Our assembly lines need an arm that tends machines and moves parts between fixtures behind a guard fence. We want to build a floor-standing six-axis industrial robot arm with a small gripper; its control cabinet is supplied separately.

1. Volume: 400 a year.
2. Payload 10 kg at the tool face; reach 1,206 mm from the base axis to the wrist centre.
3. The tool face must carry 300 N, as when the payload is braked at 2 g.
4. Speed: at least 200°/s on base, shoulder and elbow, and 320°/s on the three wrist axes.
5. Travel: base 300°, shoulder 190°, elbow 210°, forearm roll 300°, wrist tilt 100° each way, tool 300° each way.
6. It returns to a taught point within 0.1 mm.
7. Mass at most 85 kg, lifted by one hoist.
8. It bolts to four M16 anchors on a 230 mm square. The tool face follows ISO 9409-1-40-4-M6.
9. The cabinet works at 220 V. The line has air at 5 bar.
10. The gripper holds parts up to 0.2 kg and 12 mm wide.
11. Protection IP54. No cable or hose may show between foot and wrist.
12. If power fails, the loaded arm stays where it is. It keeps its position count through six months unpowered.
13. After a drive is changed, a fitter can find each axis's zero without measuring equipment.
14. If control is lost, base, shoulder and elbow must be stopped mechanically.

We machine, fabricate, paint and assemble in-house. Regular suppliers cover castings, forgings, extrusions, plastics, rubber, gears, sheet metal, heat treatment, plating, electronics and standard drive components.

The designer's answer:

**What full stretch asks of the joints**

The links add up to the reach: 120 mm from base axis to shoulder, 550 mm to the elbow, then a forearm 530 mm long with an 80 mm offset. 120 + 550 + √(530² + 80²) = 1,206 mm. The tool face stands 94 mm beyond the wrist centre.

Stretched level, the payload alone loads the shoulder with 98 N × 1.18 m = 116 N m. The links bring that to about 272 N m, an estimate. The elbow sees about 101 N m and the wrist tilt about 10. These loads act continuously, so they set the rated torques. The 300 N case is checked against the peaks.

**A one-sided arm, with the harness beside it**

A lower arm held between two turret cheeks would be stiff, but motor, reducer and cables would all compete for the space between them. I put the arm on one side. The shoulder motor lies on the axis to the right, the reducer sits between turret and arm, and a hollow cast duct carries the harness round the arm's left side. The elbow repeats this.

The alternative is a hollow reducer at the shoulder with the cables through it. The hollow unit that passes our 24 mm bundle is 182 mm across and weighs 8.5 kg. The solid one is 140 mm and 5.8 kg, and needs no gear pair to move the motor aside.

The base has no such way round, because everything must rise through its axis. There the hollow unit earns its weight. The motor stands 60 mm behind the axis and drives it through 25 and 55 teeth of module 1.5.

**Six drives**

All are bought 220 V servo motors with brakes and absolute encoders.

| Axis | Motor | Ratio | Rated / peak, N m | Speed |
|---|---|---|---|---|
| J1 base | 1 kW | 80.5 | 200 / 600 | 297°/s |
| J2 shoulder | 1 kW | 121 | 300 / 650 | 223°/s |
| J3 elbow | 750 W | 121 | 122 / 280 | 223°/s |
| J4 roll | 200 W | 60 | 27 / 73 | 480°/s |
| J5 tilt | 200 W | 80 | 24 / 51 | 360°/s |
| J6 tool | 100 W | 50 | 11 / 23 | 705°/s |

A 750 W motor at the shoulder would give 2.39 × 121 × 0.8 = 231 N m, short of 272. The 1 kW motor gives about 308.

J1 to J3 use cycloidal reducers, whose main bearings also carry the links. The wrist uses lighter strain wave units. J4 and J5 are driven by toothed belts: J4's motor must leave the axis free for cables, and J5's sits 175 mm back, where the forearm has room for it.

Friction under the output screws carries the torque. At J2, 8 × 22 kN × 0.15 × 0.039 m = 1,030 N m against 650. At J5, 8 × 6 kN × 0.15 × 0.013 m = 94 against 51.

The J1 gears are cut with 0.03 mm of backlash each. At the wrist centre that is 0.06 / 41.25 / 36.57 × 1,206 = 0.05 mm. They are case-hardened 16MnCr5, since wear would widen it.

**Cables that bend instead of twisting**

The lines tolerate 360° of twist a metre. J1 and J4 turn 170° each way, and loops in the base and elbow give each about 0.5 m, so 340° a metre.

The shoulder turns 220°. Even from mid-travel, twisting would need 110 / 360 = 0.31 m along the axis, and the arm's hub is 81 mm wide. J3 and J5 have the same problem. At these three joints the lines lie side by side as ribbons, wound on a drum. A loose U takes up what the drum pays out, so each line only bends. The drums have radii of 30, 23 and 21 mm. The first two are cast on the ducts, and the third is part of the wrist's steel trunnion.

Two air hoses run in the harness to bulkhead elbows on the wrist, then in a free loop to the gripper. The wrist's lines are coupled under the forearm's left cover, so the wrist comes off without drawing the harness.

**Hollow castings and plain covers**

The base, turret, lower arm, elbow housing, forearm, wrist body and both ducts are sand-cast A356, heat-treated to T6. Their cavities are wider than their openings, so a rigid die core could not be withdrawn. Welding would put seams at the loaded corners, and 400 a year suits sand patterns. The process asks for walls of mostly 4 to 8 mm, draft, about 3 mm of stock on machined faces, and windows that hold the cores. Those windows then serve for assembly.

The turret's roof is about 23 mm thick and meets the shoulder barrel in a 20 mm radius, because J1's torque works that corner. The lower arm's side window is a 34 mm round hole, just large enough for the harness clip. J1's peak puts about 600,000 / (2 × 3,000 × 11) = 9 MPa of shear in the 11 mm wall there, and roughly four times that at the hole's edge.

Eight PC-ABS covers, 2.4 mm thick, are injection-moulded. Their screw pockets open toward the rim, so plain two-plate moulds suffice. Flat plates, gaskets and coil guards are laser-cut. The tool flange is nickel-plated C45, for threads that are used at every tool change.

**Stops that give way before the castings**

J1, J2 and J3 end on polyurethane sleeves over S355 pins. At J2, motor peak and gravity press with (650 + 272) / 0.086 m = 10.7 kN. The 20 mm pin, bored 9 mm, bends fully at (20³ − 9³) / 6 × 345 = 418 N m, or 15.5 kN on a 27 mm lever. Motor peak with gravity, 10.7 kN × 27 mm = 289 N m, slightly passes first yield at its surface, π / 32 × (20⁴ − 9⁴) / 20 × 345 = 260 N m, but cannot fold it. A runaway can, and the pin is then replaced and the castings inspected.

**Assembly, zeroing and service**

The J1 drive is built on its gear case and screwed into the turret, and the turret is fastened to the base from below. Lower arm, elbow, forearm and wrist follow. The harness is threaded while the ducts are loose. Covers and gripper go on last.

A 6 mm pin finds zero at J1 and J2, and a 5 mm key in paired notches at J3 to J6. Grease plugs for J1 to J3 are on the outside. Two lithium cells behind the connector panel keep the encoder counts. Each feeds through its own diode, so one can be changed at a time.

**Check against the brief**

- **Volume:** the processes suit 400 a year; the shop hours are still to be worked out.
- **Payload and reach:** reach met, 1,206 mm. The payload isn't shown yet: J2 carries an estimated 272 of 300 N m with the payload's centre at the tool face. J5's rating lets that centre stand (24 − 10) / 98 = 0.14 m further out, where J2 carries 286 N m. That margin is thin, so the links' weights have to be worked out before release, and hard cycles at full stretch need a thermal test.
- **300 N at the tool face:** within every drive's peak. J2 needs 300 × 1.18 + 156 = 510 of 650 N m, J3 228 of 280, J5 about 29 of 51. Castings and the reducers' bearings are to be tested, J4's above all: it sees at least 300 × 0.415 = 125 N m. The arm cannot itself brake at 2 g when fully stretched: with an estimated 29 kg m², J2 manages (650 − 272) / 29 × 1.18 = 15 m/s², about 1.5 g. The controller must therefore limit it to 14 m/s² there, which takes 14 / 1.18 × 29 + 272 = 616 N m. With the payload's centre 0.14 m further out, 0.234 m from the tilt axis, J5 sets the limit: 9 m/s², which takes 9 × 1.32 / 1.18 × 10 × 0.234 + 24 = 48 of its 51 N m. Whether the lines can work within these limits has to be asked of the buyer.
- **Speed:** met on the drive ratings, lowest 223°/s and 360°/s. The motors run above their 3,000 rpm rating point, so torque at speed is to be tested.
- **Travel:** met: 340°, 220°, 235°, 340°, ±120° and ±360°. The outer hose loop is to be tested over J6's travel.
- **Repeatability:** to be tested. No encoder sits on a joint's output.
- **Mass and lifting:** met on the estimate of 76 kg with harness. Three eyes take a sling.
- **Anchors and tool face:** met, 18 mm holes on a 230 mm square and four M6 on a 40 mm circle.
- **220 V and 5 bar:** met, as all six motors and the gripper are rated.
- **Gripper:** opens to 14 mm, met. Grip is to be tested: 45 N shared by two fingers at friction 0.2 holds 9 N, against 0.2 kg × 3 g = 5.9 N.
- **IP54:** gaskets are provided, and shaft seals at J1 to J3. J2 to J6 also need reducers with sealed outputs, which aren't specified yet. To be tested.
- **Hidden lines:** met from foot to wrist.
- **Holding without power:** met from standstill, J2's brake holds 4 × 121 = 484 N m against 272. Sinking at full speed and stretch, J2 runs on by 29 × 3.89² / (2 × (484 − 272)) = 1.03 rad, or 59°, on its brake alone. It needs a stronger brake, or drives that brake on stored energy; the run-on is then to be tested. J4 and J5 have their brakes ahead of the belts, so a broken belt releases that axis, and the falling wrist can injure a fitter. That stays open until brakes sit behind the belts. Meanwhile the service manual must have both belts inspected at every service and replaced when worn, and the wrist propped before anyone reaches under it.
- **Position count:** met, 2 × 2.4 Ah / (6 × 95 µA) = 8,400 h, over eleven months.
- **Zeroing:** the pin holes and notches are provided. The pin and keys must come with the arm, and aren't in the model yet. J6's key has to be forked, to reach over its reducer's case.
- **Mechanical stops:** fitted on all three axes, but J2's pin can't absorb a runaway at full stretch: ½ × 29 × 3.89² = 219 J over 15.5 − 10.7 = 4.8 kN is 46 mm, on a 27 mm lever. Its pin and buffer must grow, J1's and J3's need the same sum, and runaway is to be tested. J4 to J6 have no stop pins and rely on the controller.

Two further risks remain. The coils' flexing life needs a rig test; J3's drum is the tightest: its 6 mm lines bend round it at 30 mm, 5 diameters against 4 allowed. The reducers' seats still miss their check: pilots, depths and screw circles have to be worked out from the chosen supplier's drawings, J5's above all. The model still has the unchecked seats.

design.py (build123d, millimetres) builds the pieces and their assembly, and ends with product, the parts list, where each made piece names the folder of its shop programs. Part 1 of 5:

FILE: design.py
"""Six-axis industrial arm: 10 kg payload, 1206 mm reach, harness inside."""
import math
from bisect import bisect
from functools import cache
from itertools import accumulate
from typing import NamedTuple

from build123d import *


# ================================================================ axes
SHOULDER_HEIGHT = 420
SHOULDER_OFFSET = 120
ARM_LENGTH = 550
ELBOW_OFFSET = 80
FOREARM_LENGTH = 530
FLANGE_FACE = 94
POSE_J1, POSE_J2, POSE_J3, POSE_J4, POSE_J5 = 20, 44, 20, 14, 43

# Link frames: x along J2, J3 and J5, z along the link.
BASE = Rot(0, 0, -POSE_J1)
TURRET = Location()
ARM = Pos(0, SHOULDER_OFFSET, SHOULDER_HEIGHT) * Rot(POSE_J2, 0, 0)
ELBOW = ARM * Pos(0, 0, ARM_LENGTH) * Rot(POSE_J3 - 90, 0, 0)
FOREARM = ELBOW * Pos(0, -ELBOW_OFFSET, 0) * Rot(0, 0, -POSE_J4)
WRIST = FOREARM * Pos(0, 0, FOREARM_LENGTH) * Rot(POSE_J5, 0, 0)

# ================================================================ shop standards
DRAFT = 2
END_DRAFT = 1.2  # on the stock of machined ends
STOCK = 3  # on cast faces that are machined
LEAD_IN = 0.5
PLAY = 0.04  # off the diameter of a pilot
PIN_SLOT_PLAY, PIN_SLOT_TRAVEL = 0.03, 0.5  # of a dowel that only clocks: across its slot, and each way along it
# A diamond pin after DIN 6321 C: its head's length, play, land and flank, and its shank's hole and interference
DIAMOND_HEAD, DIAMOND_PLAY, DIAMOND_LAND, DIAMOND_FLANK, DIAMOND_SHANK, DIAMOND_GRIP = 7, 0.03, 1, 30, 4, 0.016
GASKET = 0.8  # 1 mm soft NBR sheet, squeezed; joints between machined faces get flange sealant
COVER_WALL = 2.4
PITCH = {3: 0.5, 4: 0.7, 5: 0.8, 6: 1, 8: 1.25, 10: 1.5}
TAP_DRILL = {3: 2.5, 4: 3.3, 5: 4.2, 6: 5, 8: 6.8, 10: 8.5}
CLEARANCE = {3: 3.4, 4: 4.5, 5: 5.5, 6: 6.6, 8: 9, 10: 11}
HEAD = {3: 5.5, 4: 7, 5: 8.5, 6: 10, 8: 13, 10: 16}
COUNTERBORE = {3: 6, 4: 7.5, 5: 10, 6: 11, 8: 14}
HEX_KEY = {3: 2.5, 4: 3, 5: 4, 6: 5, 8: 6, 10: 8}
WASHER = {4: (4.3, 9, 0.8), 5: (5.3, 10, 1), 6: (6.4, 12, 1.6), 8: (8.4, 16, 1.6)}  # ISO 7089: bore, outside, thickness
KEYS, KEY_ROOM = {19: (6, 12), 14: (5, 9), 8: (3, 5.2)}, 0.3  # DIN 6885, by shaft: the key's width, and its top from the axis
ZERO_PIN, ZERO_KEY = 6, 5  # an axis is at zero where this pin or key enters the holes or notches on both sides of its joint
DRILL_POINT = 140
REAMER_SHORT = 0.6  # of the drilled depth
SMALLEST_BORE = 12  # smaller ones are only drilled


# ================================================================ shapes
XY = Plane.XY
XY_TURNED = Plane((0, 0, 0), x_dir=(0, 1, 0), z_dir=(0, 0, 1))
PARTED_ON_X = Plane((0, 0, 0), x_dir=(0, 0, 1), z_dir=(-1, 0, 0))  # rows: z, y from, y to, half width
PARTED_ON_Y = Plane((0, 0, 0), x_dir=(0, 0, 1), z_dir=(0, 1, 0))  # rows: z, x from, x to, half depth


def side(x, way=1, y=0, z=0):
    """The plane across x that looks right (1) or left (-1); its second coordinate is z."""
    return Plane((x, y, z), x_dir=(0, way, 0), z_dir=(way, 0, 0))


def level(z, way=1, y=0):
    """The plane across z that looks up (1) or down (-1); its second coordinate is y."""
    return Plane((0, y, z), x_dir=(way, 0, 0), z_dir=(0, 0, way))


def back(y, way=1):
    """The plane across y that looks back (1) or forward (-1); its second coordinate is z."""
    return Plane((0, y, 0), x_dir=(way, 0, 0), z_dir=(0, -way, 0))


def outward(z, radius, azimuth):
    """The plane that looks outward from the z axis, `azimuth` round from +x."""
    return Plane(Rot(0, 0, azimuth) * side(radius, 1, 0, z).location)


def flipped(at):
    return Plane(at.origin, x_dir=-at.x_dir, z_dir=-at.z_dir)


def circle(d, count, first=0):
    return tuple((d / 2 * math.cos(a), d / 2 * math.sin(a)) for a in (math.radians(first + 360 * k / count) for k in range(count)))


def swung(radius, angle):
    """y and z of a point that stands `angle` back from the top."""
    return -radius * math.sin(math.radians(angle)), radius * math.cos(math.radians(angle))


def subtended(offset, radius):
    return math.degrees(math.asin(offset / radius))


def pairs(*spots):
    """Spots and their mirror images across x = 0."""
    return (*spots, *((-x, y) for x, y in spots if x))


def disc(d, x=0, y=0):
    return ((x, y, d / 2),)


def oblong(x0, x1, y0, y1, r):
    return ((x0 + r, y0 + r, r), (x1 - r, y0 + r, r), (x1 - r, y1 - r, r), (x0 + r, y1 - r, r))


def mirrored(*corners):
    """Corners on the right, from below upward, and their mirror images."""
    return (*corners, *((-x, y, r) for x, y, r in corners[::-1] if x))


def grown(corners, by):
    return tuple((x, y, r + by) for x, y, r in corners)


def taper(length):
    return abs(length) * math.tan(math.radians(DRAFT))


def leaving(a, b):
    """The angle, in radians, at which a band leaves the circle a for the circle b."""
    return math.atan2(b[1] - a[1], b[0] - a[0]) - math.acos((a[2] - b[2]) / math.dist(a[:2], b[:2]))


def band_arcs(corners):
    """A band stretched round circles (x, y, r) that are listed anticlockwise: centre, start, middle and end of each arc."""
    turns = [leaving(a, b) for a, b in zip(corners, corners[1:] + corners[:1])]
    return [[(x, y), *((x + r * math.cos(t), y + r * math.sin(t)) for t in (turns[k - 1] + (turns[k] - turns[k - 1]) % math.tau * f
            for f in (0, 0.5, 1)))]
            for k, (x, y, r) in enumerate(corners)]


def band(corners):
    if len(corners) == 1:
        return Wire.make_circle(corners[0][2], Plane((*corners[0][:2], 0)))
    arcs = band_arcs(corners)
    return Wire([e for a, b in zip(arcs, arcs[1:] + arcs[:1]) for e in (Edge.make_three_point_arc(*a[1:]), Edge.make_line(a[3], b[1]))])


def prism(at, corners, z0, z1):
    return Solid.extrude(Face(at.offset(z0) * band(corners)), at.z_dir * (z1 - z0))


def drafted(at, corners, *levels):
    """A prism that grows or shrinks: levels are (z, growth)."""
    return Solid.make_loft([at.offset(z) * band(grown(corners, by)) for z, by in levels], ruled=True)


def swell(at, levels, wall=0, creased=False):
    """A solid through levels (z, corners), smooth unless creased; with wall, the room inside it."""
    return Solid.make_loft([at.offset(z - wall) * band(grown(corners, -wall)) for z, corners in levels], ruled=creased)


def turned(at, *profile):
    """A solid of revolution about z of `at`, through (radius, z)."""
    return at * Solid.revolve(Face(Wire.make_polygon([(r, 0, z) for r, z in profile])), 360, Axis.Z)


def rod(at, d, z0, z1, spot=(0, 0)):
    return at * Solid.make_cylinder(d / 2, abs(z1 - z0), Plane((*spot, min(z0, z1))))


def gabled(at, z0, z1, half=160):
    """The room from z0 to z1 at the parting x = 0, and less to both sides of it: it gives two ends their draft."""
    fall = half * math.tan(math.radians(END_DRAFT))
    section = [(0, z0), (half, z0 + fall), (half, z1 - fall), (0, z1), (-half, z1 - fall), (-half, z0 + fall)]
    return at * Solid.extrude(Face(Wire.make_polygon([(x, -300, z) for x, z in section])), (0, 600, 0))


def boss(at, d, z0, z1):
    """A round boss whose axis lies in the parting."""
    return rod(at, d, z0 - 1, z1 + 1).intersect(gabled(at, z0, z1)).solids()[0]


def lobe(at, corners, z0, z1):
    """A prism that lies along the parting."""
    return prism(at, corners, z0 - 1, z1 + 1).intersect(gabled(at, z0, z1)).solids()[0]


def slab(at, z0, z1, x=(-400, 400), y=(-400, 700)):
    return at * Solid.make_box(x[1] - x[0], y[1] - y[0], z1 - z0, Plane((x[0], y[0], z0)))


def outline(x, y0, y1, high, n, widest, far_n, egg, slope):
    """A section across X, y0 to y1 wide. n: 2 an ellipse, 6 nearly square. Beyond its widest line it is far_n full and narrows by egg."""
    fine = []
    for k in range(401):
        across, rise = math.cos(k * math.pi / 400), math.sin(k * math.pi / 400) if k < 400 else 0
        power, half = (far_n, y1 - widest) if across > 0 else (n, y0 - widest)
        out, up = abs(across) ** (2 / power), rise ** (2 / power)
        lean = min(slope * high / abs(half), 0.6)
        fine.append((widest + half * out * (1 - lean * up), high * up * (1 - egg * out ** 1.15 * (across > 0))))
    run = [0, *accumulate(math.dist(a, b) for a, b in zip(fine, fine[1:]))]
    spots = [(bisect(run, s := run[-1] * k / 12) - 1, s) for k in range(1, 12)]
    points = [fine[0], *([a + (b - a) * (s - run[i]) / (run[i + 1] - run[i]) for a, b in zip(fine[i], fine[i + 1])] for i, s in spots),
              fine[-1]]
    return Wire([Edge.make_spline([Vector(x, y, half * z) for y, z in points], [Vector(0, -slope, way * half).normalized() * (run[-1] / 12)
            for way in (1, -1)],
                                  parameters=list(range(13)), scale=False) for half in (1, -1)])


def even(rows):
    """Rows at even steps, on curves that pass through the given ones and never overshoot them."""
    steps = [math.hypot(b[0] - a[0], max(abs(v - u) for u, v in zip(a[1:4], b[1:4]))) for a, b in zip(rows, rows[1:])]
    rates = [[(v - u) / h for u, v in zip(a, b)] for a, b, h in zip(rows, rows[1:], steps)]
    slopes = [rates[0], *([2 * p * q / (p + q) if p * q > 0 else 0 for p, q in zip(a, b)] for a, b in zip(rates, rates[1:])), rates[-1]]
    out, count = [], min(max(round(sum(steps) / 15), 14), 30)
    for i in range(count):
        s, k = i * sum(steps) / (count - 1), 0
        while k < len(steps) - 1 and s > steps[k]:
            s, k = s - steps[k], k + 1
        t, h = s / steps[k], steps[k]
        out.append([(1 + 2 * t) * (1 - t) ** 2 * a + t * (1 - t) ** 2 * h * p + t * t * (3 - 2 * t) * b + t * t * (t - 1) * h * q
                    for a, b, p, q in zip(rows[k], rows[k + 1], slopes[k], slopes[k + 1])])
    return out


def body(at, rows, wall=0):
    """A sculpted solid along X of `at`, drafted from its XY, through rows as for outline(); with wall, the room inside."""
    rows = even([row if len(row) > 5 else (*row, (row[1] + row[2]) / 2, row[4], 0) for row in rows])
    wires = []
    for k, row in enumerate(rows):
        a, b = rows[max(k - 1, 0)], rows[min(k + 1, len(rows) - 1)]
        steep = [min(math.hypot(1, (b[i] - a[i]) / (b[0] - a[0])), 3) for i in (1, 2, 3)]
        sizes = [v + way * wall * s for v, way, s in zip(row[1:4], (1, -1, -1), steep)]
        wires.append(at * outline(row[0], *sizes, *row[4:], taper(max(steep[:2]))))
    return Solid.make_loft(wires)


def join(*solids):
    add(list(solids), clean=False)


def remove(*solids):
    add(list(solids), clean=False, mode=Mode.SUBTRACT)


# ================================================================ machined features
class Facing(NamedTuple):
    """A flat milled within corners; what stands up to `high` above it is cut away."""
    at: Plane
    corners: tuple
    high: float = 8

    def cut(self):
        return prism(self.at, self.corners, 0, self.high)


def zero_notch(floor, inner, outer, high):
    """A slot for the zeroing key, from its round end out through an edge."""
    return Facing(floor, ((*inner, ZERO_KEY / 2), (*outer, ZERO_KEY / 2)), high)


class Seat(NamedTuple):
    """An H7 bore with a lead-in, `deep` under the face `at`."""
    at: Plane
    d: float
    deep: float

    def cut(self):
        r = self.d / 2
        return turned(self.at, (0, 1), (r + LEAD_IN, 1), (r + LEAD_IN, 0), (r, -LEAD_IN), (r, -self.deep), (0, -self.deep))


class Holes(NamedTuple):
    """Drilled holes under the face `at`; tapped `thread` deep where that is given, d being the thread."""
    at: Plane
    spots: tuple
    d: float
    deep: float
    thread: float = 0
    flat: bool = False
    reamed: bool = False

    def drill(self):
        return TAP_DRILL[self.d] if self.thread else round(self.d - 0.2 * self.reamed, 1)

    def cuts(self):
        core, wide = self.drill() / 2, self.thread or (self.deep - REAMER_SHORT) * self.reamed
        step = [(self.d / 2, -wide), (core, -wide)] if 0 < wide < self.deep else []
        foot = core if wide < self.deep else self.d / 2
        point = 0 if self.flat else core / math.tan(math.radians(DRILL_POINT / 2))
        hole = turned(XY, (0, 0), (self.d / 2, 0), *step, (foot, -self.deep), (0, -self.deep - point))
        return [self.at.location * Pos(x, y) * hole for x, y in self.spots]

    def threads(self):
        return [{"male": False, "d": self.d, "pitch": PITCH[self.d], "from": list(self.at.from_local_coords((x, y, 0))),
                 "to": list(self.at.from_local_coords((x, y, -self.thread)))}
                for x, y in self.spots]


class Bolts(NamedTuple):
    """Socket cap screws across the joint face `at`, their heads or washers `grip` above it; pin is a dowel (x, y, d), twin a pair."""
    at: Plane
    spots: tuple
    size: int
    length: float
    grip: float
    pin: tuple = ()
    twin: bool = False
    washers: bool = False

    def moved(self, place):
        return self._replace(at=Plane(place * self.at.location))

    def tapped(self, through=0):
        thread = through or math.ceil(self.length - self.grip + 1.6 * PITCH[self.size])
        return Holes(self.at, self.spots, self.size, through or thread + math.ceil(3 * PITCH[self.size]), thread)

    def cleared(self, beyond=1):
        """Clearance holes, drilled from the joint face."""
        return Holes(flipped(self.at), tuple((-x, y) for x, y in self.spots), CLEARANCE[self.size], self.grip + beyond)

    def drilled(self, top):
        """Clearance holes, drilled from the heads' side, `top` above the joint face."""
        return Holes(self.at.offset(top), self.spots, CLEARANCE[self.size], top + 0.5)

    def sunk(self, top):
        return Holes(self.at.offset(top), self.spots, COUNTERBORE[self.size], top - self.grip, flat=True)

    def pin_spots(self):
        return pairs(self.pin[:2]) if self.twin else (self.pin[:2],)

    def pin_hole(self, heads_side=False):
        spots, d = tuple((-x if heads_side else x, y) for x, y in self.pin_spots()), self.pin[2]
        return Holes(flipped(self.at) if heads_side else self.at, spots, d, d + 1.5, reamed=True)

    def pin_slot(self):
        """On the heads' side, in place of the first dowel's hole. It points at the twin or the pilot, so that this dowel only clocks."""
        x, y, d = self.pin
        along = Vector(-x, 0 if self.twin else y).normalized() * PIN_SLOT_TRAVEL
        ends = tuple((-x + way * along.X, y + way * along.Y, (d + PIN_SLOT_PLAY) / 2) for way in (-1, 1))
        return Facing(flipped(self.at).offset(-d - 1), ends, d + 1)

    def twin_hole(self):
        """On the heads' side, beside that slot: the second dowel's hole, which places the piece."""
        holes = self.pin_hole(True)
        return holes._replace(spots=holes.spots[1:])

    def seat_places(self):
        return [self.at.location * Pos(x, y, self.grip) for x, y in self.spots]

    def places(self):
        return [place * Pos(0, 0, WASHER[self.size][2] if self.washers else 0) for place in self.seat_places()]

    def pin_places(self):
        return [self.at.location * Pos(x, y, -self.pin[2]) for x, y in self.pin_spots()]

    def feet(self):
        return [self.at.location * Pos(x, y) for x, y in self.spots]


class Round(NamedTuple):
    """A turned piece along z: outside and inside are steps (d, z from, z to); outer corners are chamfered."""
    outside: tuple
    inside: tuple = ()
    chamfer: float = LEAD_IN

    def contour(self, inner=False):
        """(radius, z) along the outside or the bore, from the lower end upward."""
        steps, way, points = self.inside if inner else self.outside, -1 if inner else 1, []
        for k, (d, z0, z1) in enumerate(steps):
            r, c = d / 2, self.chamfer
            proud = [(d >= SMALLEST_BORE or not inner) and (not 0 <= j < len(steps) or way * (d - steps[j][0]) > 2 * c)
                     for j in (k - 1, k + 1)]
            points += [(r - way * c, z0), (r, z0 + c)] if proud[0] else [(r, z0)]
            points += [(r, z1 - c), (r - way * c, z1)] if proud[1] else [(r, z1)]
        return points

    def solid(self):
        bore = self.contour(True) or [(0, self.outside[0][1]), (0, self.outside[-1][2])]
        return turned(XY, *self.contour(), *bore[::-1])


class Stop(NamedTuple):
    """Ductile pins, each screwed into a socket `deep` under the face `at`. The socket's mouth (d, deep) leaves it room to bend."""
    at: Plane
    spots: tuple
    d: float
    deep: float
    mouth: tuple
    screw: Bolts

    def bolts(self):
        return self.screw._replace(at=self.at.offset(-self.deep), spots=self.spots)

    def mouths(self):
        d, deep = self.mouth
        return [Facing(self.at.offset(-deep), disc(d, *spot), deep) for spot in self.spots]

    def sockets(self):
        return [Seat(Plane(self.at.location * Pos(*spot, -self.mouth[1])), self.d, self.deep - self.mouth[1]) for spot in self.spots]


class Drum(NamedTuple):
    """The core of a cable coil, which stands on the face `at`. It is milled to a D whose flat opens the bore. The ribbons come out there
    over a rounded lip, are tied to the wall at +x, and wind on anticlockwise."""
    at: Plane
    radius: float
    length: float
    bore: float
    lip: float  # its radius
    gap: float  # degrees from the tie back to the wall's heel
    pack: tuple  # width and thickness of the ribbons together
    wrap: float = 0  # degrees of lip that are kept, where the window does not reach its end

    def lip_circle(self):
        return self.radius - self.lip, 0, self.lip

    def corners(self):
        heel, = circle(2 * (self.radius - DRUM_HEEL), 1, -self.gap)
        return (*heel, DRUM_HEEL), self.lip_circle(), (0, 0, self.radius - DRUM_RELIEF)

    def end_face(self):
        return Facing(self.at.offset(self.length), disc(2 * (self.radius + 2 * STOCK)), 2 * STOCK)

    def cut(self):
        return prism(self.at, self.end_face().corners, 0, self.length + 1).cut(prism(self.at, self.corners(), 0, self.length + 1))

    def window(self):
        """Takes off the feather edges that the flat leaves where it meets the bore."""
        heel, (x, _, r), _ = self.corners()
        turn = leaving(heel, self.lip_circle())
        flat = x * math.cos(turn) + r
        half = math.sqrt((self.bore / 2) ** 2 - (flat - DRUM_EDGE) ** 2)
        return Facing(Plane(self.at.location * Rot(0, 0, math.degrees(turn)) * Pos(flat, 0)), oblong(-8, 8, -half, half, 5.5), self.length)

    def lip_end(self):
        """Cuts the lip off square, so that the ribbons lie on no sharp edge."""
        x, _, r = self.lip_circle()
        return Facing(Plane(self.at.location * Pos(x, 0) * Rot(0, 0, -self.wrap) * Pos(r, 0)), oblong(-10, 7, -14, 0, 5.5), self.length)

    def tie_hole(self):
        reach = self.radius + 2 * STOCK
        return Holes(Plane(self.at.location * side(reach).location), ((0, self.length - self.pack[0] - TIE_THICKNESS / 2),), TIE_HOLE,
                     reach - self.bore / 2 + 1)


def machine(*features):
    """Cuts facings, seats, drums and holes, each in its turn."""
    for feature in features:
        remove(*(feature.cuts() if isinstance(feature, Holes) else [feature.cut()]))


class Cover(NamedTuple):
    """A moulded pan that stands on z = 0. Its screws sit in pockets, `floor` above the seat, which open toward the rim."""
    levels: tuple
    spots: tuple
    size: int
    length: float
    floor: float
    gasket: float = 0
    creased: bool = False
    hole: float = 0  # wider than the usual clearance hole, where a long moulding's shrinkage scatters

    def bolts(self, seat):
        return Bolts(seat, self.spots, self.size, self.length, self.floor + self.gasket)

    def place(self, seat):
        return seat.offset(self.gasket).location

    def pocket(self, spot, by, z0):
        rim = band(self.levels[0][1]).distance_to_with_closest_points(spot)[1]
        out = Vector(spot) + (rim - Vector(spot)).normalized() * 14
        r, top = COUNTERBORE[self.size] / 2 + 0.2 + by, self.levels[-1][0] + 1
        lean = (top - z0) * math.tan(math.radians(1))
        return drafted(XY, ((*spot, r), (out.X, out.Y, r + 1.5)), (z0, 0), (top, lean))

    @cache
    def skin(self):
        with BuildPart() as skin:
            join(swell(XY, self.levels, 0, self.creased))
            remove(*(self.pocket(spot, 0, self.floor) for spot in self.spots))
        return skin.part

    @cache
    def room(self):
        with BuildPart() as room:
            join(swell(XY, self.levels, COVER_WALL, self.creased))
            remove(*(self.pocket(spot, COVER_WALL - 0.4, -COVER_WALL - 1) for spot in self.spots))
        return room.part

    def pins(self):
        r = (self.hole or CLEARANCE[self.size]) / 2
        return [turned(Plane((*spot, 0)), (0, -1), (r + self.floor / 100, -1), (r, self.floor), (0, self.floor)) for spot in self.spots]


class Motor(NamedTuple):
    """A servo motor: z along its shaft, its flange's face at z = 0, its key and its plugs, or the outlets of its leads, toward +y."""
    name: str
    frame: float
    pilot: float
    bolt_circle: float
    screw: int
    flange: float
    shaft: float
    shaft_length: float
    length: float
    plug: float
    grams: float
    leads: bool = False
    round_plugs: bool = False

    def bolts(self, length):
        return Bolts(level(0, -1), circle(self.bolt_circle, 4, 45), self.screw, length, self.flange)

    def joints(self):
        """Where the stator meets the brake, and the brake the encoder."""
        return -round(0.55 * self.length), -round(0.77 * self.length)


class Reducer(NamedTuple):
    """A reducer: z toward its output, the case's mounting face at z = 0. front, rear, output, shaft and tail are (d, reach)."""
    name: str
    front: tuple
    rear: tuple
    output: tuple
    shaft: tuple
    case_bolts: Bolts
    output_bolts: Bolts
    grams: tuple  # of case, output and input
    hollow: float = 0
    o_ring: bool = False
    grease_port: tuple = ()  # on the output's face; the back is then open to the motor's room
    tail: tuple = ()  # behind the rear flange: the gear set, and the two bearings of an input that takes a belt's pull

    def depth(self):
        return (self.tail or self.rear)[1]


# ================================================================ bought drives
MOTOR_1000 = Motor("AC servo motor 1 kW 220 V 3.18 Nm, 80 frame, shaft seal, 24 V brake 4 Nm, 23-bit absolute encoder",
                   frame=80, pilot=70, bolt_circle=90, screw=6, flange=8,
                   shaft=19, shaft_length=35, length=140, plug=10, grams=3400)
MOTOR_750 = MOTOR_1000._replace(name="AC servo motor 750 W 220 V 2.39 Nm, 80 frame, shaft seal, 24 V brake 3 Nm, 23-bit absolute encoder",
                                length=128, plug=9, grams=2900)
MOTOR_200 = Motor("AC servo motor 200 W 220 V 0.64 Nm, 60 frame, 24 V brake 1.3 Nm, 23-bit absolute encoder",
                  frame=60, pilot=50, bolt_circle=70, screw=4, flange=6,
                  shaft=14, shaft_length=25, length=97, plug=8, grams=1150)
# The four connectors in the forearm are round and slim, to pass the J4 sleeve. Power and encoder differ in size, contacts and gender,
# and those of J5 and J6 in their keys, so that each plug enters only its own socket.
POWER_PLUG, ENCODER_PLUG = 10, 9
MOTOR_200_ROUND = MOTOR_200._replace(name=MOTOR_200.name + f", round push-pull plugs {POWER_PLUG} and {ENCODER_PLUG} across, coding B",
                                     plug=16, round_plugs=True)
MOTOR_100 = Motor("AC servo motor 100 W 220 V 0.32 Nm, 40 frame, shaft seal, 24 V brake 0.3 Nm, 23-bit absolute encoder, flying leads",
                  frame=40, pilot=30, bolt_circle=46, screw=3, flange=5,
                  shaft=8, shaft_length=20, length=86, plug=6, grams=600, leads=True)
LEAD_OUTLET, OUTLET_LENGTH, OUTLET_SPACING = 5.4, 6, 5.8  # side by side, pointing along the shaft
O_RING_CORD, O_RING_GROOVE = 1.5, (2, 1.15)
BUNDLE, FOREARM_BUNDLE, WRIST_BUNDLE = 24, 12, 10  # the harness: up to the elbow, up to the forearm, into the wrist
RUBBER_GRIP, RUBBER_BEAD = 0.9, 1.5  # a side: how far a plug or grommet is larger than its cast hole, and its bead
HOSE, HOSE_BORE, GREASE_WAY = 4, 2.5, 6
TIE_WIDTH, TIE_THICKNESS, TIE_HEAD, TIE_HOLE = 2.5, 1, 4.5, 3  # a miniature cable tie, and the hole that passes it
DRUM_HEEL, DRUM_EDGE, DRUM_RELIEF = 3, 1.5, 0.1  # of a cable drum's wall: its heel's radius, its thinnest edge, its back below lip and heel

J1_REDUCER = Reducer("hollow cycloidal reducer size 27C, 36.57:1, with angular contact main bearings",
                     front=(182, 22), rear=(150, 13), output=(140, 45), shaft=(50, 26),
                     case_bolts=Bolts(XY, circle(166, 8, 22.5), 8, 30, 14),
                     output_bolts=Bolts(level(45), circle(110, 8, 22.5), 8, 30, 15, (0, 55, 8), washers=True),
                     grams=(3200, 4700, 550), hollow=43, o_ring=True, grease_port=(58, 0))
J2_REDUCER = Reducer("cycloidal reducer size 140, 121:1, with roller main bearings",
                     front=(140, 20), rear=(114, 40), output=(100, 26), shaft=(30, 52),
                     case_bolts=Bolts(XY, circle(127, 12, 15), 6, 25, 13),
                     output_bolts=Bolts(level(26), circle(78, 8, 22.5), 8, 30, 14, (0, 39, 6), washers=True),
                     grams=(3950, 1450, 400), o_ring=True, grease_port=(-26, 0))
J3_REDUCER = Reducer("cycloidal reducer size 110, 121:1, with roller main bearings",
                     front=(110, 18), rear=(88, 35), output=(76, 24), shaft=(30, 45),
                     case_bolts=Bolts(XY, circle(99, 12, 15), 5, 22, 12),
                     output_bolts=Bolts(level(24), circle(56, 8, 22.5), 6, 25, 12, (0, 28, 5), washers=True),
                     grams=(1990, 780, 320), o_ring=True, grease_port=(-17, 0))
J4_REDUCER = Reducer("hollow strain wave reducer size 20, 50:1, with crossed roller bearing",
                     front=(90, 12), rear=(60, 12), output=(66, 16), shaft=(32, 19.5),
                     case_bolts=Bolts(XY, circle(80, 8, 22.5), 4, 16, 7),
                     output_bolts=Bolts(level(16), circle(48, 8, 22.5), 5, 22, 12, (0, 24, 4), washers=True),
                     grams=(460, 335, 100), hollow=21)
J5_REDUCER = Reducer("flat strain wave reducer size 20, 80:1, 70 x 32, with crossed roller bearing and input shaft on two ball bearings",
                     front=(54, 6), rear=(70, 7), output=(42, 12), shaft=(14, 28), tail=(64, 20),
                     case_bolts=Bolts(level(0, -1), circle(62, 8, 22.5), 3, 10, 4),
                     output_bolts=Bolts(level(12), circle(26, 8, 22.5), 4, 10, 3.5, (16, 0, 3), twin=True, washers=True),
                     grams=(460, 130, 130))
J6_REDUCER = Reducer("flat strain wave reducer size 17, 50:1, with crossed roller bearing",
                     front=(62, 12), rear=(42, 10), output=(40, 14), shaft=(14, 16),
                     case_bolts=Bolts(XY, circle(52, 8, 22.5), 3, 40, 8),
                     output_bolts=Bolts(level(14), circle(33, 8, 22.5), 3, 12, 6),
                     grams=(240, 115, 35))

# ================================================================ base
FOOT, FOOT_HEIGHT, ANCHOR_SQUARE = 280, 20, 230
BASE_RADIUS, BASE_BORE, RIM_RADIUS, BASE_TOP = 123, 117, 135, 210
BOX_HALF, BOX_BACK, BOX_TOP, BOX_EDGE = 78, -204, 194, 13
SHELF_UNDER, J1_OUTPUT_FACE = 75, 90
FLOOR_RECESS = 8
V_RING_FOOT, V_RING_RECESS = 203, 246
STOP_RADIUS, STOP_HEIGHT = 163, 26
J1_AT = level(J1_OUTPUT_FACE + J1_REDUCER.output[1], -1)
J1_CASE_BOLTS = J1_REDUCER.case_bolts.moved(J1_AT.location)
J1_OUTPUT_BOLTS = J1_REDUCER.output_bolts.moved(J1_AT.location)
ANCHORS = circle(ANCHOR_SQUARE * math.sqrt(2), 4, 45)
FLOOR_PLATE, FLOOR_WINDOW, FLOOR_THICKNESS = 219, 196, 2
FLOOR_BOLTS = Bolts(level(FLOOR_RECESS, -1), circle(208, 6), 3, 8, FLOOR_THICKNESS + GASKET)
FLOOR_AT = FLOOR_BOLTS.at.offset(GASKET)
BASE_CLIP_BOLT, BASE_CLIP_DEPTH = Bolts(FLOOR_AT, ((-44, -60),), 4, 10, FLOOR_THICKNESS), 35
BASE_EARTH = Bolts(level(SHELF_UNDER, -1), ((0, -49),), 4, 6, 1)
PANEL_SEAT, PANEL_THICKNESS = back(BOX_BACK), 4
PANEL = oblong(-66, 66, 26, 182, 8)
PANEL_WINDOW = oblong(-51, 51, 41, 167, 8)
PANEL_BOLTS = Bolts(PANEL_SEAT, pairs((59, 33), (59, 104), (59, 175)), 4, 10, PANEL_THICKNESS + GASKET)
STOP_SPOT, STOP_DIAMETER, STOP_LENGTH, STOP_BOSS_FOOT = (0, -STOP_RADIUS), 20, 64, 132
STOP_SCREW = Bolts(XY, (), 8, 65, STOP_LENGTH - 9)
STOP_PIN = Round(((STOP_DIAMETER - PLAY, 0, STOP_LENGTH),),
                 ((CLEARANCE[8], 0, STOP_SCREW.grip), (COUNTERBORE[8], STOP_SCREW.grip, STOP_LENGTH)))
J1_STOP = Stop(level(BOX_TOP), (STOP_SPOT,), STOP_DIAMETER, STOP_LENGTH - STOP_HEIGHT, (30, 8), STOP_SCREW)
STOP_SLEEVE = Round(((32, 0, STOP_HEIGHT),), ((STOP_DIAMETER - 0.5, 0, STOP_HEIGHT),))
J1_ZERO_SPOT = (0, 129)
# J1's grease goes in at a plug in the base's left side, along a rib of the shelf and up into the reducer's output
J1_PORT_RADIUS, GREASE_BOSS = J1_REDUCER.grease_port[0], 18
J1_GREASE_INLET = Holes(outward((SHELF_UNDER + J1_OUTPUT_FACE) / 2, BASE_RADIUS, 180), ((0, 0),), 8, BASE_RADIUS - J1_PORT_RADIUS - 2, 11)
BASE_GREASE_PORT = Holes(level(J1_OUTPUT_FACE), ((-J1_PORT_RADIUS, 0),), GREASE_WAY + 4, 11, flat=True)

BASE_SOLE = Facing(level(0, -1), oblong(-155, 155, -225, 155, 26))
BASE_FLOOR_SEAT = Facing(FLOOR_BOLTS.at, disc(FLOOR_PLATE + 1), FLOOR_RECESS)
BASE_SHELF = Facing(level(SHELF_UNDER, -1), disc(140), 5)
BASE_ANCHOR_HOLES = Holes(level(0, -1), ANCHORS, 18, FOOT_HEIGHT + 6)
BASE_DOWEL_HOLES = Holes(level(0, -1), pairs((128, 0)), 8, 12, reamed=True)
BASE_RIM = Facing(level(BASE_TOP), disc(2 * RIM_RADIUS + 6))
BASE_RING_RECESS = Facing(level(V_RING_FOOT), disc(V_RING_RECESS), BASE_TOP - V_RING_FOOT)
BASE_J1_FACE = Facing(level(J1_OUTPUT_FACE + 3), disc(150), 5)
BASE_J1_SEAT = Seat(BASE_J1_FACE.at, J1_REDUCER.output[0], 3)
BASE_ANCHOR_FACES = Holes(level(FOOT_HEIGHT + 6), ANCHORS, 36, 6, flat=True)
BASE_STOP_FACE = Facing(level(BOX_TOP), disc(40, *STOP_SPOT), 5)
BASE_ZERO_HOLE = Holes(level(BASE_TOP), (J1_ZERO_SPOT,), ZERO_PIN, 8, reamed=True)
BASE_PANEL_FACE = Facing(PANEL_SEAT, oblong(-95, 95, -12, 215, 26), 10)

# Connector panel, whose own z looks out of the base
PANEL_AT = PANEL_SEAT.offset(GASKET)
SOCKET_CENTRE, SOCKET_CUT_OUT = (-25, 104), (35, 82)  # Han 16 B bulkhead housing
SOCKET_BOLTS = Bolts(Plane((*SOCKET_CENTRE, PANEL_THICKNESS)), pairs((16, 51.5), (16, -51.5)), 4, 8, 4)
BOARD_CENTRE, BOARD_SIZE, BOARD_THICKNESS, SPACER = (24, 133), (44, 56), 1.6, 8
BOARD_HOLES = pairs((18, 24), (18, -24))
CELL_PLUGS, OUTPUT_PLUG, PLUG_PITCH, PLUG_HEIGHT = pairs((9, -16)), (0, 17), 2, 6  # JST PH
BOARD_AT = Plane((*BOARD_CENTRE, -SPACER), x_dir=(-1, 0, 0), z_dir=(0, 0, -1))
BOARD_BOLTS = Bolts(BOARD_AT, BOARD_HOLES, 3, 6, BOARD_THICKNESS)
CLIP_AT = Plane((24, 76, 0), x_dir=(-1, 0, 0), z_dir=(0, 0, -1))
CLIP_BOLTS = Bolts(CLIP_AT, ((0, 17), (0, -17)), 3, 6, 2)
CELL, CELL_LENGTH, CELL_OFFSET = 14.5, 50, 11.5
PANEL_EARTH = Bolts(CLIP_AT, ((24, -30),), 4, 5, 1)

# ================================================================ J1 gearing
# The backlash of both gears comes to 0.05 at full reach. The hardening shop hones their flanks after the quench
MODULE, PINION_TEETH, CENTRE_TEETH, BACKLASH = 1.5, 25, 55, 0.03
J1_MOTOR_OFFSET = MODULE * (PINION_TEETH + CENTRE_TEETH) / 2
GEAR_FOOT, GEAR_WIDTH = 155, 14
CASE_FOOT, CASE_FLANGE, CASE_TOP, CASE_DIAMETER = J1_AT.origin.Z, 166, 184, 216
J1_SEAL, J1_SEAL_FOOT = (36, 47, 7), 170
GEAR_CASE = Round(((182, CASE_FOOT, CASE_FLANGE), (CASE_DIAMETER - 0.25, CASE_FLANGE, CASE_TOP)),
                  ((J1_REDUCER.rear[0], CASE_FOOT, CASE_FOOT + 14), (126, CASE_FOOT + 14, J1_SEAL_FOOT),
                   (J1_SEAL[1], J1_SEAL_FOOT, J1_SEAL_FOOT + J1_SEAL[2]), (38, J1_SEAL_FOOT + J1_SEAL[2], CASE_TOP)))
J1_MOTOR_AT = Plane((0, -J1_MOTOR_OFFSET, CASE_TOP), x_dir=(0, 1, 0), z_dir=(0, 0, -1))
J1_MOTOR_BOLTS = MOTOR_1000.bolts(16).moved(J1_MOTOR_AT.location)
J1_MOTOR_HOLES = J1_MOTOR_BOLTS.tapped()._replace(deep=11.5)  # blind, so that no grease passes the O-ring
CASE_MOTOR_SEAT = Seat(level(CASE_TOP, 1, -J1_MOTOR_OFFSET), MOTOR_1000.pilot, 4)
CASE_PINION_ROOM = Facing(level(CASE_FOOT + 12), disc(46, 0, -J1_MOTOR_OFFSET), 34)
# The old grease leaves the top of the gear room by a cross way in the lid, plugged at the rim, and rises into the turret's neck.
J1_OUTLET_TURN, J1_OUTLET_RADIUS, CASE_WAY = 157.5, 96, (CASE_FLANGE + CASE_TOP) / 2
J1_OUTLET_SPOTS = circle(2 * J1_OUTLET_RADIUS, 1, J1_OUTLET_TURN)
CASE_GREASE_PORT = Holes(level(J1_SEAL_FOOT, -1), circle(2 * J1_PORT_RADIUS, 1, 180 - J1_OUTLET_TURN), GREASE_WAY + 2,
                         CASE_WAY - J1_SEAL_FOOT + 3.5)
CASE_CROSS_WAY = Holes(outward(CASE_WAY, CASE_DIAMETER / 2, J1_OUTLET_TURN), ((0, 0),), 8, CASE_DIAMETER / 2 - J1_PORT_RADIUS, 11)
CASE_GREASE_RISE = Holes(level(CASE_TOP), J1_OUTLET_SPOTS, GREASE_WAY, CASE_TOP - CASE_WAY)
TURRET_BOLTS = Bolts(level(CASE_TOP, -1), tuple(s for s in circle(200, 8) if s[1] > -99), 8, 30, CASE_TOP - CASE_FLANGE,
                     (*circle(200, 16)[3], 8))
PINION_WIDTH, PINION_LENGTH = 16, 26.5
PINION = Round(((MODULE * (PINION_TEETH + 2), 0, PINION_WIDTH), (33, PINION_WIDTH, PINION_LENGTH)), ((MOTOR_1000.shaft, 0, PINION_LENGTH),))
PINION_SET_SCREW = Holes(side(KEYS[MOTOR_1000.shaft][1] + 5, 1, 0, 21.5), ((0, 0),), 4, 8, 8, True)
CENTRE_GEAR = Round(((MODULE * (CENTRE_TEETH + 2), 0, GEAR_WIDTH),), ((J1_REDUCER.shaft[0], 0, GEAR_WIDTH),))
CENTRE_GEAR_BOLTS = Bolts(XY, circle(63, 6), 4, 16, 10)
TUBE_FOOT = J1_OUTPUT_FACE - 5
CABLE_TUBE = Round(((72, TUBE_FOOT, J1_OUTPUT_FACE), (J1_REDUCER.hollow - PLAY, J1_OUTPUT_FACE, J1_OUTPUT_FACE + 5),
                    (J1_SEAL[0], J1_OUTPUT_FACE + 5, CASE_TOP + 4)),
                   ((30, TUBE_FOOT, CASE_TOP + 4),), 1)
TUBE_BOLTS = Bolts(level(J1_OUTPUT_FACE, -1), circle(58, 4, 45), 4, 12, 5)
TUBE_BUSH = Round(((CABLE_TUBE.inside[0][0] + 0.06, -18.5, 0), (38, 0, 1.5)), ((27, -18.5, 1.5),), 0.4)  # keeps the harness off the steel
# A bent bracket on the gear case holds the harness on the axis, so that J1's twist ends before any plug.
CLIP_DEPTH, BRACKET_THICKNESS, BRACKET_RADIUS, BRACKET_HALF, BRACKET_FOOT, BRACKET_HEIGHT, BRACKET_CLIP_HEIGHT = 26, 2, 2, 16, 26, 60, 52
BRACKET_PLACE = Pos(0, CLIP_DEPTH, CASE_TOP) * Rot(0, 0, 180)
BRACKET_BOLTS = Bolts(XY, pairs((9, -17)), 4, 8, BRACKET_THICKNESS)
TURRET_CLIP_BOLT = Bolts(back(0), ((0, BRACKET_CLIP_HEIGHT),), 4, 10, BRACKET_THICKNESS)

# ================================================================ turret
TURRET_ROWS = ((216, -125, 125, 125, 2, 0, 2, 0), (232, -123, 123, 122, 2.1, -5, 2, 0), (270, -120, 122, 106, 2.6, -25, 2, 0.08),
               (315, -118, 124, 88, 3.4, -50, 2.2, 0.25), (350, -118, 135, 78, 3.4, -45, 2.6, 0.35),
               (380, -116, 150, 68, 3.2, -30, 3, 0.33),
               (402, -112, 160, 56, 3, 0, 3, 0.2))
TURRET_WALL, NECK_RADIUS, NECK_FOOT, SKIRT_RADIUS = 6, 114, CASE_TOP - 4, 128
BARREL_RADIUS, BARREL_BORE, BARREL_LEFT, BARREL_RIGHT, J2_MOTOR_FACE = 74, 61, -66, 52, -8
TURRET_CEILING, BARREL_RIM = 378, 15  # a thick roof and a closed rim under the cap tie the barrel to the walls
TURRET_ROOF, ROOF_BLEND = TURRET_ROWS[-1][0] - 0.5, 20


def on_j2(x, way=1):
    return side(x, way, SHOULDER_OFFSET, SHOULDER_HEIGHT)


def radial(place, x, radius, angle):
    """The plane that looks outward from a barrel along x, `angle` back from its top."""
    return Plane(place * Rot(angle, 0, 0) * Pos(x, 0, radius))


J2_AT = on_j2(BARREL_LEFT, -1)

J2_CASE_BOLTS = J2_REDUCER.case_bolts.moved(J2_AT.location)
J2_MOTOR_TURN = 165
J2_MOTOR_AT = Plane(on_j2(J2_MOTOR_FACE, -1).location * Rot(0, 0, J2_MOTOR_TURN))
J2_MOTOR_BOLTS = MOTOR_1000.bolts(16).moved(J2_MOTOR_AT.location)
J2_GREASE_INLET = Holes(radial(Pos(0, SHOULDER_OFFSET, SHOULDER_HEIGHT), -15, BARREL_RADIUS + 2, 12), ((0, 0),), 8, 43, 12)
J2_CAP_END = oblong(-65, 65, -65, 65, 50)
J2_CAP = Cover(((0, oblong(-74, 74, -74, 74, 73)), (122, J2_CAP_END), (128, grown(J2_CAP_END, -2.5)), (131, grown(J2_CAP_END, -8))),
               circle(135, 4, 45), 4, 30, 22, GASKET, creased=True)
J2_CAP_SEAT = Plane(on_j2(BARREL_RIGHT).location * Rot(0, 0, -15))
HOOD_SLOPE = 30
HOOD_SEAT = Plane(Pos(0, -116, 318) * Rot(HOOD_SLOPE, 0, 0))
HOOD_CORNERS = mirrored((38, 36, 32), (43, 72, 30), (12, 104, 40))
HOOD = Cover(((0, HOOD_CORNERS), (5, grown(HOOD_CORNERS, -1.5)), (9, grown(HOOD_CORNERS, -8))), pairs((56, 19), (66, 78), (26, 134)),
             4, 10, 3.5, GASKET)
HOOD_WINDOW = grown(HOOD_CORNERS, -15)
# The arm is lifted by a three-leg sling, with J2 25 degrees forward and the forearm upright: it then hangs level, clear of the legs.
EYE_BOLT = Bolts(level(335), ((94, -54),), 8, 13, 0)
LEFT_EYE_BOLT = EYE_BOLT._replace(at=level(318), spots=((-96, -79),))  # lower, clear of the arm through the stroke of J2's rear stop
FRONT_EYE_BOLT = EYE_BOLT._replace(at=level(410), spots=((0, 218),))
EYE_BOLTS = EYE_BOLT, LEFT_EYE_BOLT, FRONT_EYE_BOLT
J1_LUG_HALF, J1_LUG_REACH, J1_LUG_FOOT, J1_LUG_TOP = 10, STOP_RADIUS + 22, BASE_TOP - 5, BASE_TOP + 40
# The lug on the barrel reaches over the reducer. There it widens to a horn, whose flanks the lower arm's buffers meet.
LUG_SLOPE, LUG_RADIUS, LUG_MIDDLE, LUG_NOSE, LUG_BACK, LUG_FRONT = 14, 86, -58, -83, 26, 18
HORN_FLANKS, HORN_REACH, HORN_EDGE, HORN_CREST, HORN_FOOT = (27, -32), 92, 2, -64, -52  # the flanks in degrees back from the top
LUG_AT = radial(Pos(0, SHOULDER_OFFSET, SHOULDER_HEIGHT), LUG_MIDDLE, LUG_RADIUS, -LUG_SLOPE)
ZERO_BLOCK, ZERO_BLOCK_HEIGHT = oblong(-24, 24, -13, 13, 6), 18
ZERO_BLOCK_BOLTS = Bolts(LUG_AT, pairs((15, 0)), 6, 20, 11, (19, -8, 4), twin=True)
ZERO_BLOCK_POCKETS = [Facing(level(ZERO_BLOCK_BOLTS.grip), oblong(*x, -22, 6.5, 5.5), ZERO_BLOCK_HEIGHT - ZERO_BLOCK_BOLTS.grip)
                      for x in ((8.5, 33), (-33, -8.5))]  # the screws' heads stand in the rear corners
ZERO_BLOCK_THREADS = ZERO_BLOCK_BOLTS.tapped(12)._replace(deep=15)  # one of them runs out under the lug's nose
ZERO_PIN_SPOT = (8, 5.5)  # J2 is zeroed where the pin slides through the block into the lower arm
ZERO_BLOCK_GAUGE = Holes(side(24), (ZERO_PIN_SPOT,), ZERO_PIN, 50, reamed=True)

TURRET_NECK_FACE = Facing(level(NECK_FOOT, -1), disc(2 * NECK_RADIUS + 8))
TURRET_CASE_SEAT = Seat(TURRET_NECK_FACE.at, CASE_DIAMETER, CASE_TOP - NECK_FOOT)
TURRET_J2_FACE = Facing(J2_AT, disc(2 * BARREL_RADIUS + 4), BARREL_LEFT - LUG_NOSE + 1)
TURRET_J2_SEAT = Seat(J2_AT, J2_REDUCER.rear[0], J2_REDUCER.rear[1] + 1)
TURRET_CAP_FACE = Facing(on_j2(BARREL_RIGHT), disc(2 * BARREL_RADIUS + 6), 22)
TURRET_MOTOR_FACE = Facing(on_j2(J2_MOTOR_FACE), disc(110), 5)
TURRET_MOTOR_SEAT = Seat(TURRET_MOTOR_FACE.at, MOTOR_1000.pilot, 18)
TURRET_HOOD_FACE = Facing(HOOD_SEAT, oblong(-100, 100, -20, 176, 26), 10)
TURRET_EYE_FACES = [*(Facing(eye.at, ((x, y - 9, 12), (x, y + 9, 12)), 14) for eye in EYE_BOLTS[:2] for x, y in eye.spots),
                    Facing(FRONT_EYE_BOLT.at, disc(26, *FRONT_EYE_BOLT.spots[0]), 6)]
TURRET_LUG_FACE = Facing(LUG_AT, oblong(-36, 34, -40, 32, 11), 6)
TURRET_USER_HOLES = [Holes(at, ((0, 0),), 5, 9.5, 7)  # for a cable guide
                     for at in (Plane(LUG_AT.location * Pos(12, -LUG_BACK - 1.5, -8) * Rot(90, 0, 0)),
                                radial(Pos(0, SHOULDER_OFFSET, SHOULDER_HEIGHT), -46, BARREL_RADIUS + 1, 22))]
TURRET_ZERO_HOLE = Holes(level(BASE_TOP + 2, -1), (J1_ZERO_SPOT,), ZERO_PIN, J1_LUG_TOP - BASE_TOP, reamed=True)
TURRET_FLOOR, J1_OUTLET_HEIGHT, J1_OUTLET_FACE = 236, 227, 125  # J1's old grease comes out above the skirt
TURRET_GREASE_RISE = Holes(level(CASE_TOP, -1), pairs(*J1_OUTLET_SPOTS)[1:], GREASE_WAY + 2, J1_OUTLET_HEIGHT - CASE_TOP + 3.5)
J1_GREASE_OUTLET = Holes(outward(J1_OUTLET_HEIGHT, J1_OUTLET_FACE, J1_OUTLET_TURN), ((0, 0),), 8, J1_OUTLET_FACE - J1_OUTLET_RADIUS, 15)


# ================================================================ cable ducts
class Duct(NamedTuple):
    """A hollow bridge round an arm hub: origin on the joint's axis, z toward its foot. Levels run outward (-x) from the foot."""
    place: Location
    foot: float
    hub: float
    notch: float
    levels: tuple
    lid: Cover
    seal: tuple
    port: tuple
    spots: tuple
    dowel: tuple  # a pair of them centres the seal's spigot on the axis
    grip: float
    proud: float  # how far the link stands out round the foot
    drum_sizes: tuple  # the spigot goes on into the hub as the drum of the joint's cable coil
    bevel: float = 0  # from this y on, the notch's front edge is cut back, to clear the lower arm through the stop's stroke

    def lid_seat(self):
        return side(self.foot - self.levels[-2][0], -1)

    def bolts(self):
        return Bolts(side(self.foot, -1), self.spots, 5, self.grip + 10, self.grip, (*self.dowel, 5), twin=True)

    def foot_corners(self):
        _, end, r = self.levels[1][1][1]
        return ((-r + 14, self.notch + 14, 14), (r - 14, self.notch + 14, 14), (0, end, r))

    def foot_face(self):
        return Facing(side(self.foot), oblong(-75, 75, self.notch - 12, self.levels[0][1][1][1] + 62, 11), 6)

    def pad_face(self):
        return Facing(Plane(self.place * side(self.foot, -1).location), grown(self.foot_corners(), 4), self.proud)

    def pad_holes(self):
        bolts = self.bolts().moved(self.place)
        return bolts.tapped(), bolts.pin_hole()

    def spigot_end(self):
        return self.hub + self.seal[2] - 0.5

    def spigot(self):
        return self.seal[0] - 2 * WEAR_SLEEVE

    def drum(self):
        return Drum(Plane(Rot(DRUM_TURN, 0, 0) * side(self.spigot_end()).location), *self.drum_sizes)

    def lid_window(self):
        return grown(self.lid.levels[0][1], -12)

    def lid_face(self):
        return Facing(self.lid_seat(), grown(self.levels[-2][1], 14), 6)


def stadium(r0, end, r1):
    """Round the joint's axis with radius r0, and out to `end` with radius r1."""
    return ((0, 0, r0), (0, end - r1, r1))


DUCT_WALL, DUCT_GAP, DUCT_BEVEL = 4, 3, 30
DUCT_FOOT, DUCT_RIM = 10, 5  # the foot's plate feeds the screws' pillars, and the wall feeds the rim under the lid
WEAR_SLEEVE, SLEEVE_GRIP = 1, 0.05  # the wall of the hardened and ground ring that a seal runs on
ARM_J2_LEFT, ARM_J3_LEFT = -168, -144
DRUM_TURN, DRUM_LIP, RIBBON_PACK = 45, 13.5, (23, 10)  # each drum's tie stands DRUM_TURN from +y toward the duct's foot
J3_LIP_WRAP = 42
# Radius, length, bore, lip and gap of each drum, and the ribbons on it; it ends 2 short of the guard on the hub's floor
J2_DRUM_SIZES, J3_DRUM_SIZES = (30, 40.5, 52, DRUM_LIP, 105, RIBBON_PACK), (23, 36.5, 38, DRUM_LIP, 160, RIBBON_PACK, J3_LIP_WRAP)
SHOULDER_LID = Cover(((0, stadium(49, 205, 44)), (8, stadium(44, 188, 39)), (15, stadium(33, 160, 28))),
                     pairs((30, -29), (41, 80), (26, 187)), 3, 8, 2.5, GASKET)
SHOULDER_DUCT = Duct(Pos(0, SHOULDER_OFFSET, SHOULDER_HEIGHT) * Rot(132, 0, 0), -108, ARM_J2_LEFT, 160,
                     ((-3, stadium(57, 273, 52)), (0, stadium(57, 273, 52)), (35, stadium(57, 268, 53)), (68, stadium(56, 250, 51)),
                      (97, stadium(49, 205, 44)),
                      (100, stadium(47.5, 198, 42.5))), SHOULDER_LID, (85, 100, 9), (0, 212, 27),
                     pairs((38, 195), (24, 241)), (41, 220), 30, 20, J2_DRUM_SIZES)
SHOULDER_USER_HOLE = Holes(radial(Pos(0, 0, 217), -133, 53.5, -65), ((0, 0),), 5, 9.5, 7)  # for a cable guide
ELBOW_LID = Cover(((0, stadium(53, 88, 41)), (9, stadium(46, 70, 34)), (17, stadium(32, 46, 22))), pairs((34, -32), (35, 58)),
                  3, 8, 2.5, GASKET)
ELBOW_DUCT = Duct(Rot(30, 0, 0), -68, ARM_J3_LEFT, 88,
                  ((-3, stadium(62, 173, 50)), (0, stadium(62, 173, 50)), (42, stadium(62, 162, 50)), (82, stadium(61, 134, 48)),
                   (118, stadium(53, 88, 41)),
                   (121, stadium(51.5, 83, 39.5))), ELBOW_LID, (60, 72, 8), (0, 123, 21),
                  pairs((35, 103), (18, 145)), (37, 126), 20, 5, J3_DRUM_SIZES, bevel=35)

# ================================================================ end stops of J2 and J3
J2_RANGE, J3_RANGE, OVERRUN = (-135, 85), (-60, 175), 1
# As at J1, each buffer is a polyurethane sleeve on a ductile pin, which bends in a runaway and is then replaced.
BUFFER, BUFFER_HEIGHT = 26, 16
BUFFER_SLEEVE = Round(((BUFFER, -BUFFER_HEIGHT, 0),), ((STOP_SLEEVE.inside[0][0], -BUFFER_HEIGHT, 0),))  # flush with the pin's tip
J2_STOP_RADIUS, J2_EAR, J2_EAR_FACE, J2_EAR_FLOOR = 86, 22, -100, 14
J3_STOP_RADIUS, J3_BAR, J3_BAR_SPAN = 73, 20, (-98, -73)
J3_PIN_SHANK, J3_PIN_LENGTH, J3_STOP_BOSS, J3_STOP_FLOOR = 14, 46, 38, 10
J3_STOP_SCREW = Bolts(XY, (), 6, 45, J3_PIN_LENGTH - 10)
J3_STOP_PIN = Round(((J3_PIN_SHANK - PLAY, 0, J3_PIN_LENGTH - BUFFER_HEIGHT), (STOP_DIAMETER - PLAY, J3_PIN_LENGTH - BUFFER_HEIGHT, J3_PIN_LENGTH)),
                    ((CLEARANCE[6], 0, J3_STOP_SCREW.grip), (COUNTERBORE[6], J3_STOP_SCREW.grip, J3_PIN_LENGTH)))

# Two buffers on ears of the lower arm's hub meet the turret's horn; one on the elbow meets the two ends of a bar across the lower arm.
J2_STOP_SPOTS = tuple(swung(J2_STOP_RADIUS, flank + way * (OVERRUN + subtended(HORN_EDGE + BUFFER / 2, J2_STOP_RADIUS)) - end)
                      for end, flank, way in zip(J2_RANGE, HORN_FLANKS, (1, -1)))
J2_STOP = Stop(side(J2_EAR_FACE), J2_STOP_SPOTS, STOP_DIAMETER, 33, (30, 3), STOP_SCREW)
J3_STOP_TURN = 90 - sum(J3_RANGE) / 2
J3_STOP = Stop(Plane(Rot(J3_STOP_TURN, 0, 0) * side(ELBOW_DUCT.foot, -1).location), ((0, J3_STOP_RADIUS),), J3_PIN_SHANK,
               J3_PIN_LENGTH - BUFFER_HEIGHT, (28, 10), J3_STOP_SCREW)
J3_BAR_END = swung(J3_STOP_RADIUS, (J3_RANGE[0] - J3_RANGE[1]) / 2 - OVERRUN - 2 * subtended((BUFFER + J3_BAR) / 4, J3_STOP_RADIUS))

# ================================================================ lower arm
ARM_ROWS = ((0, -163, -91, 65, 3.5), (80, -158, -88, 58, 3.5), (180, -142, -75, 48, 3.5), (300, -123, -70, 42, 3.5),
            (400, -118, -70, 41, 3.5),
            (470, -126, -74, 44, 3.5), (ARM_LENGTH, -140, -76, 53, 3.5))
ARM_WALL, J2_HUB, J3_HUB = 6, 140, 116
GUARD_THICKNESS, GUARD_STUD, SPACER_THREAD = 1, 6, 6
ELBOW_LEFT, J3_CASE_FACE = -66, -53
J3_AT = side(J3_CASE_FACE, -1)


class Hub(NamedTuple):
    """An end of the lower arm: its right side takes a reducer's output, its left side a duct's seal."""
    z: float
    d: float
    right: float
    left: float
    case_face: float
    reducer: Reducer
    seal: tuple
    outlet: float  # of the grease, so many degrees back from the top

    def unit(self):
        return Pos(0, 0, self.z) * Rot(self.outlet + 90, 0, 0) * side(self.case_face, -1).location

    def bolts(self):
        return self.reducer.output_bolts.moved(self.unit())

    def pin_hole(self):
        """At J2 it takes the shank of a diamond pin."""
        hole = self.bolts().pin_hole(True)
        return hole._replace(d=DIAMOND_SHANK) if self.reducer is J2_REDUCER else hole

    def faces(self):
        return Facing(side(self.right, 1, 0, self.z), disc(self.d + 4), 7), Facing(side(self.left, -1, 0, self.z), disc(self.d + 4), 7)

    def seats(self):
        right, left = self.faces()
        return Seat(right.at, self.reducer.output[0], self.right - self.bolts().at.origin.X), Seat(left.at, *self.seal[1:])

    def floor(self):
        """The face under the screws' washers, and the way down to it."""
        at = self.bolts().at.offset(self.bolts().grip)
        return Facing(at, disc(self.seal[1] - 3), at.origin.X - self.left)

    def guard_stud(self):
        """A spacer in the middle of the floor carries a disc, which keeps the cable coil off the screws' heads"""
        return Bolts(self.floor().at, ((0, 0),), 3, GUARD_STUD, 0)

    def guard_height(self):
        size = self.bolts().size
        return math.ceil(WASHER[size][2] + size)

    def guard_bolt(self):
        return self.guard_stud()._replace(at=self.floor().at.offset(self.guard_height()), grip=GUARD_THICKNESS)

    def grease_way(self):
        """From the port in the reducer's output to the middle of the hub's floor, and from there out to a plug"""
        face, (x, _) = self.bolts().at, self.reducer.grease_port
        middle = self.bolts().grip / 2
        return (Holes(flipped(face), ((-x, 0),), GREASE_WAY + 4, middle + 3.5, flat=True),
                Holes(radial(Pos(0, 0, self.z), face.origin.X - middle, self.d / 2, self.outlet), ((0, 0),), 8, self.d / 2 + x, 11))


ARM_J2 = Hub(0, J2_HUB, -87, ARM_J2_LEFT, BARREL_LEFT, J2_REDUCER, SHOULDER_DUCT.seal, -90)
ARM_J3 = Hub(ARM_LENGTH, J3_HUB, -72, ARM_J3_LEFT, J3_CASE_FACE, J3_REDUCER, ELBOW_DUCT.seal, 56)
ARM_PLATE_SEAT, ARM_PLATE_THICKNESS = side(-73, 1, 0, 320), 2
ARM_PLATE = oblong(-23, 23, -58, 58, 12)
ARM_WINDOW = disc(34)  # passes the harness clip; round and small, because J1 twists the arm's waist
ARM_GASKET_WINDOW = oblong(-17, 17, -42, 42, 14)
ARM_PLATE_BOLTS = Bolts(ARM_PLATE_SEAT, pairs((13, 50), (13, -50)), 3, 8, ARM_PLATE_THICKNESS + GASKET)
ARM_PLATE_AT = ARM_PLATE_SEAT.offset(GASKET)
ARM_CLIP_BOLT = Bolts(ARM_PLATE_AT, ((0, 0),), 4, 10, ARM_PLATE_THICKNESS)
ARM_EARTH = Bolts(ARM_J2.floor().at, ((0, 14),), 4, 6, 1)
# It leans with the turret's lug, so that it lines up with the zero block's hole when the arm stands upright.
ARM_ZERO_HOLE = Holes(Plane(Rot(-LUG_SLOPE, 0, 0) * side(-85, 1, 0, LUG_RADIUS).location), (ZERO_PIN_SPOT,), ZERO_PIN, 11, reamed=True)
ARM_PLATE_RECESS = Facing(ARM_PLATE_SEAT, grown(ARM_PLATE, 0.5), 5)
HUB_PAD, HUB_PAD_TOP = oblong(-100, -87, ARM_LENGTH + 6, ARM_LENGTH + 16, 2), back(-J3_HUB / 2 - 1.5)  # cast on, below the hub's plug
# Two flats stand opposite each other on the J2 hub, for the vise
VISE_PAD, VISE_FRONT, VISE_REAR = oblong(-146, -128, -8, 8, 2), J2_STOP_SPOTS[1][0] + J2_EAR + 3, J2_HUB / 2 + 3
J3_ZERO_TURN, NOTCH_DEPTH = -110, 6
ARM_ZERO_NOTCH = zero_notch(Plane(Pos(0, 0, ARM_LENGTH) * Rot(J3_ZERO_TURN, 0, 0) * side(ARM_J3.right - NOTCH_DEPTH).location),
                            (0, J3_HUB / 2 - 5), (0, J3_HUB / 2 + 5), NOTCH_DEPTH + 1)

# ================================================================ elbow
J4_FACE, J4_FLANGE_THICKNESS, J4_RADIUS = 209, 12, 62
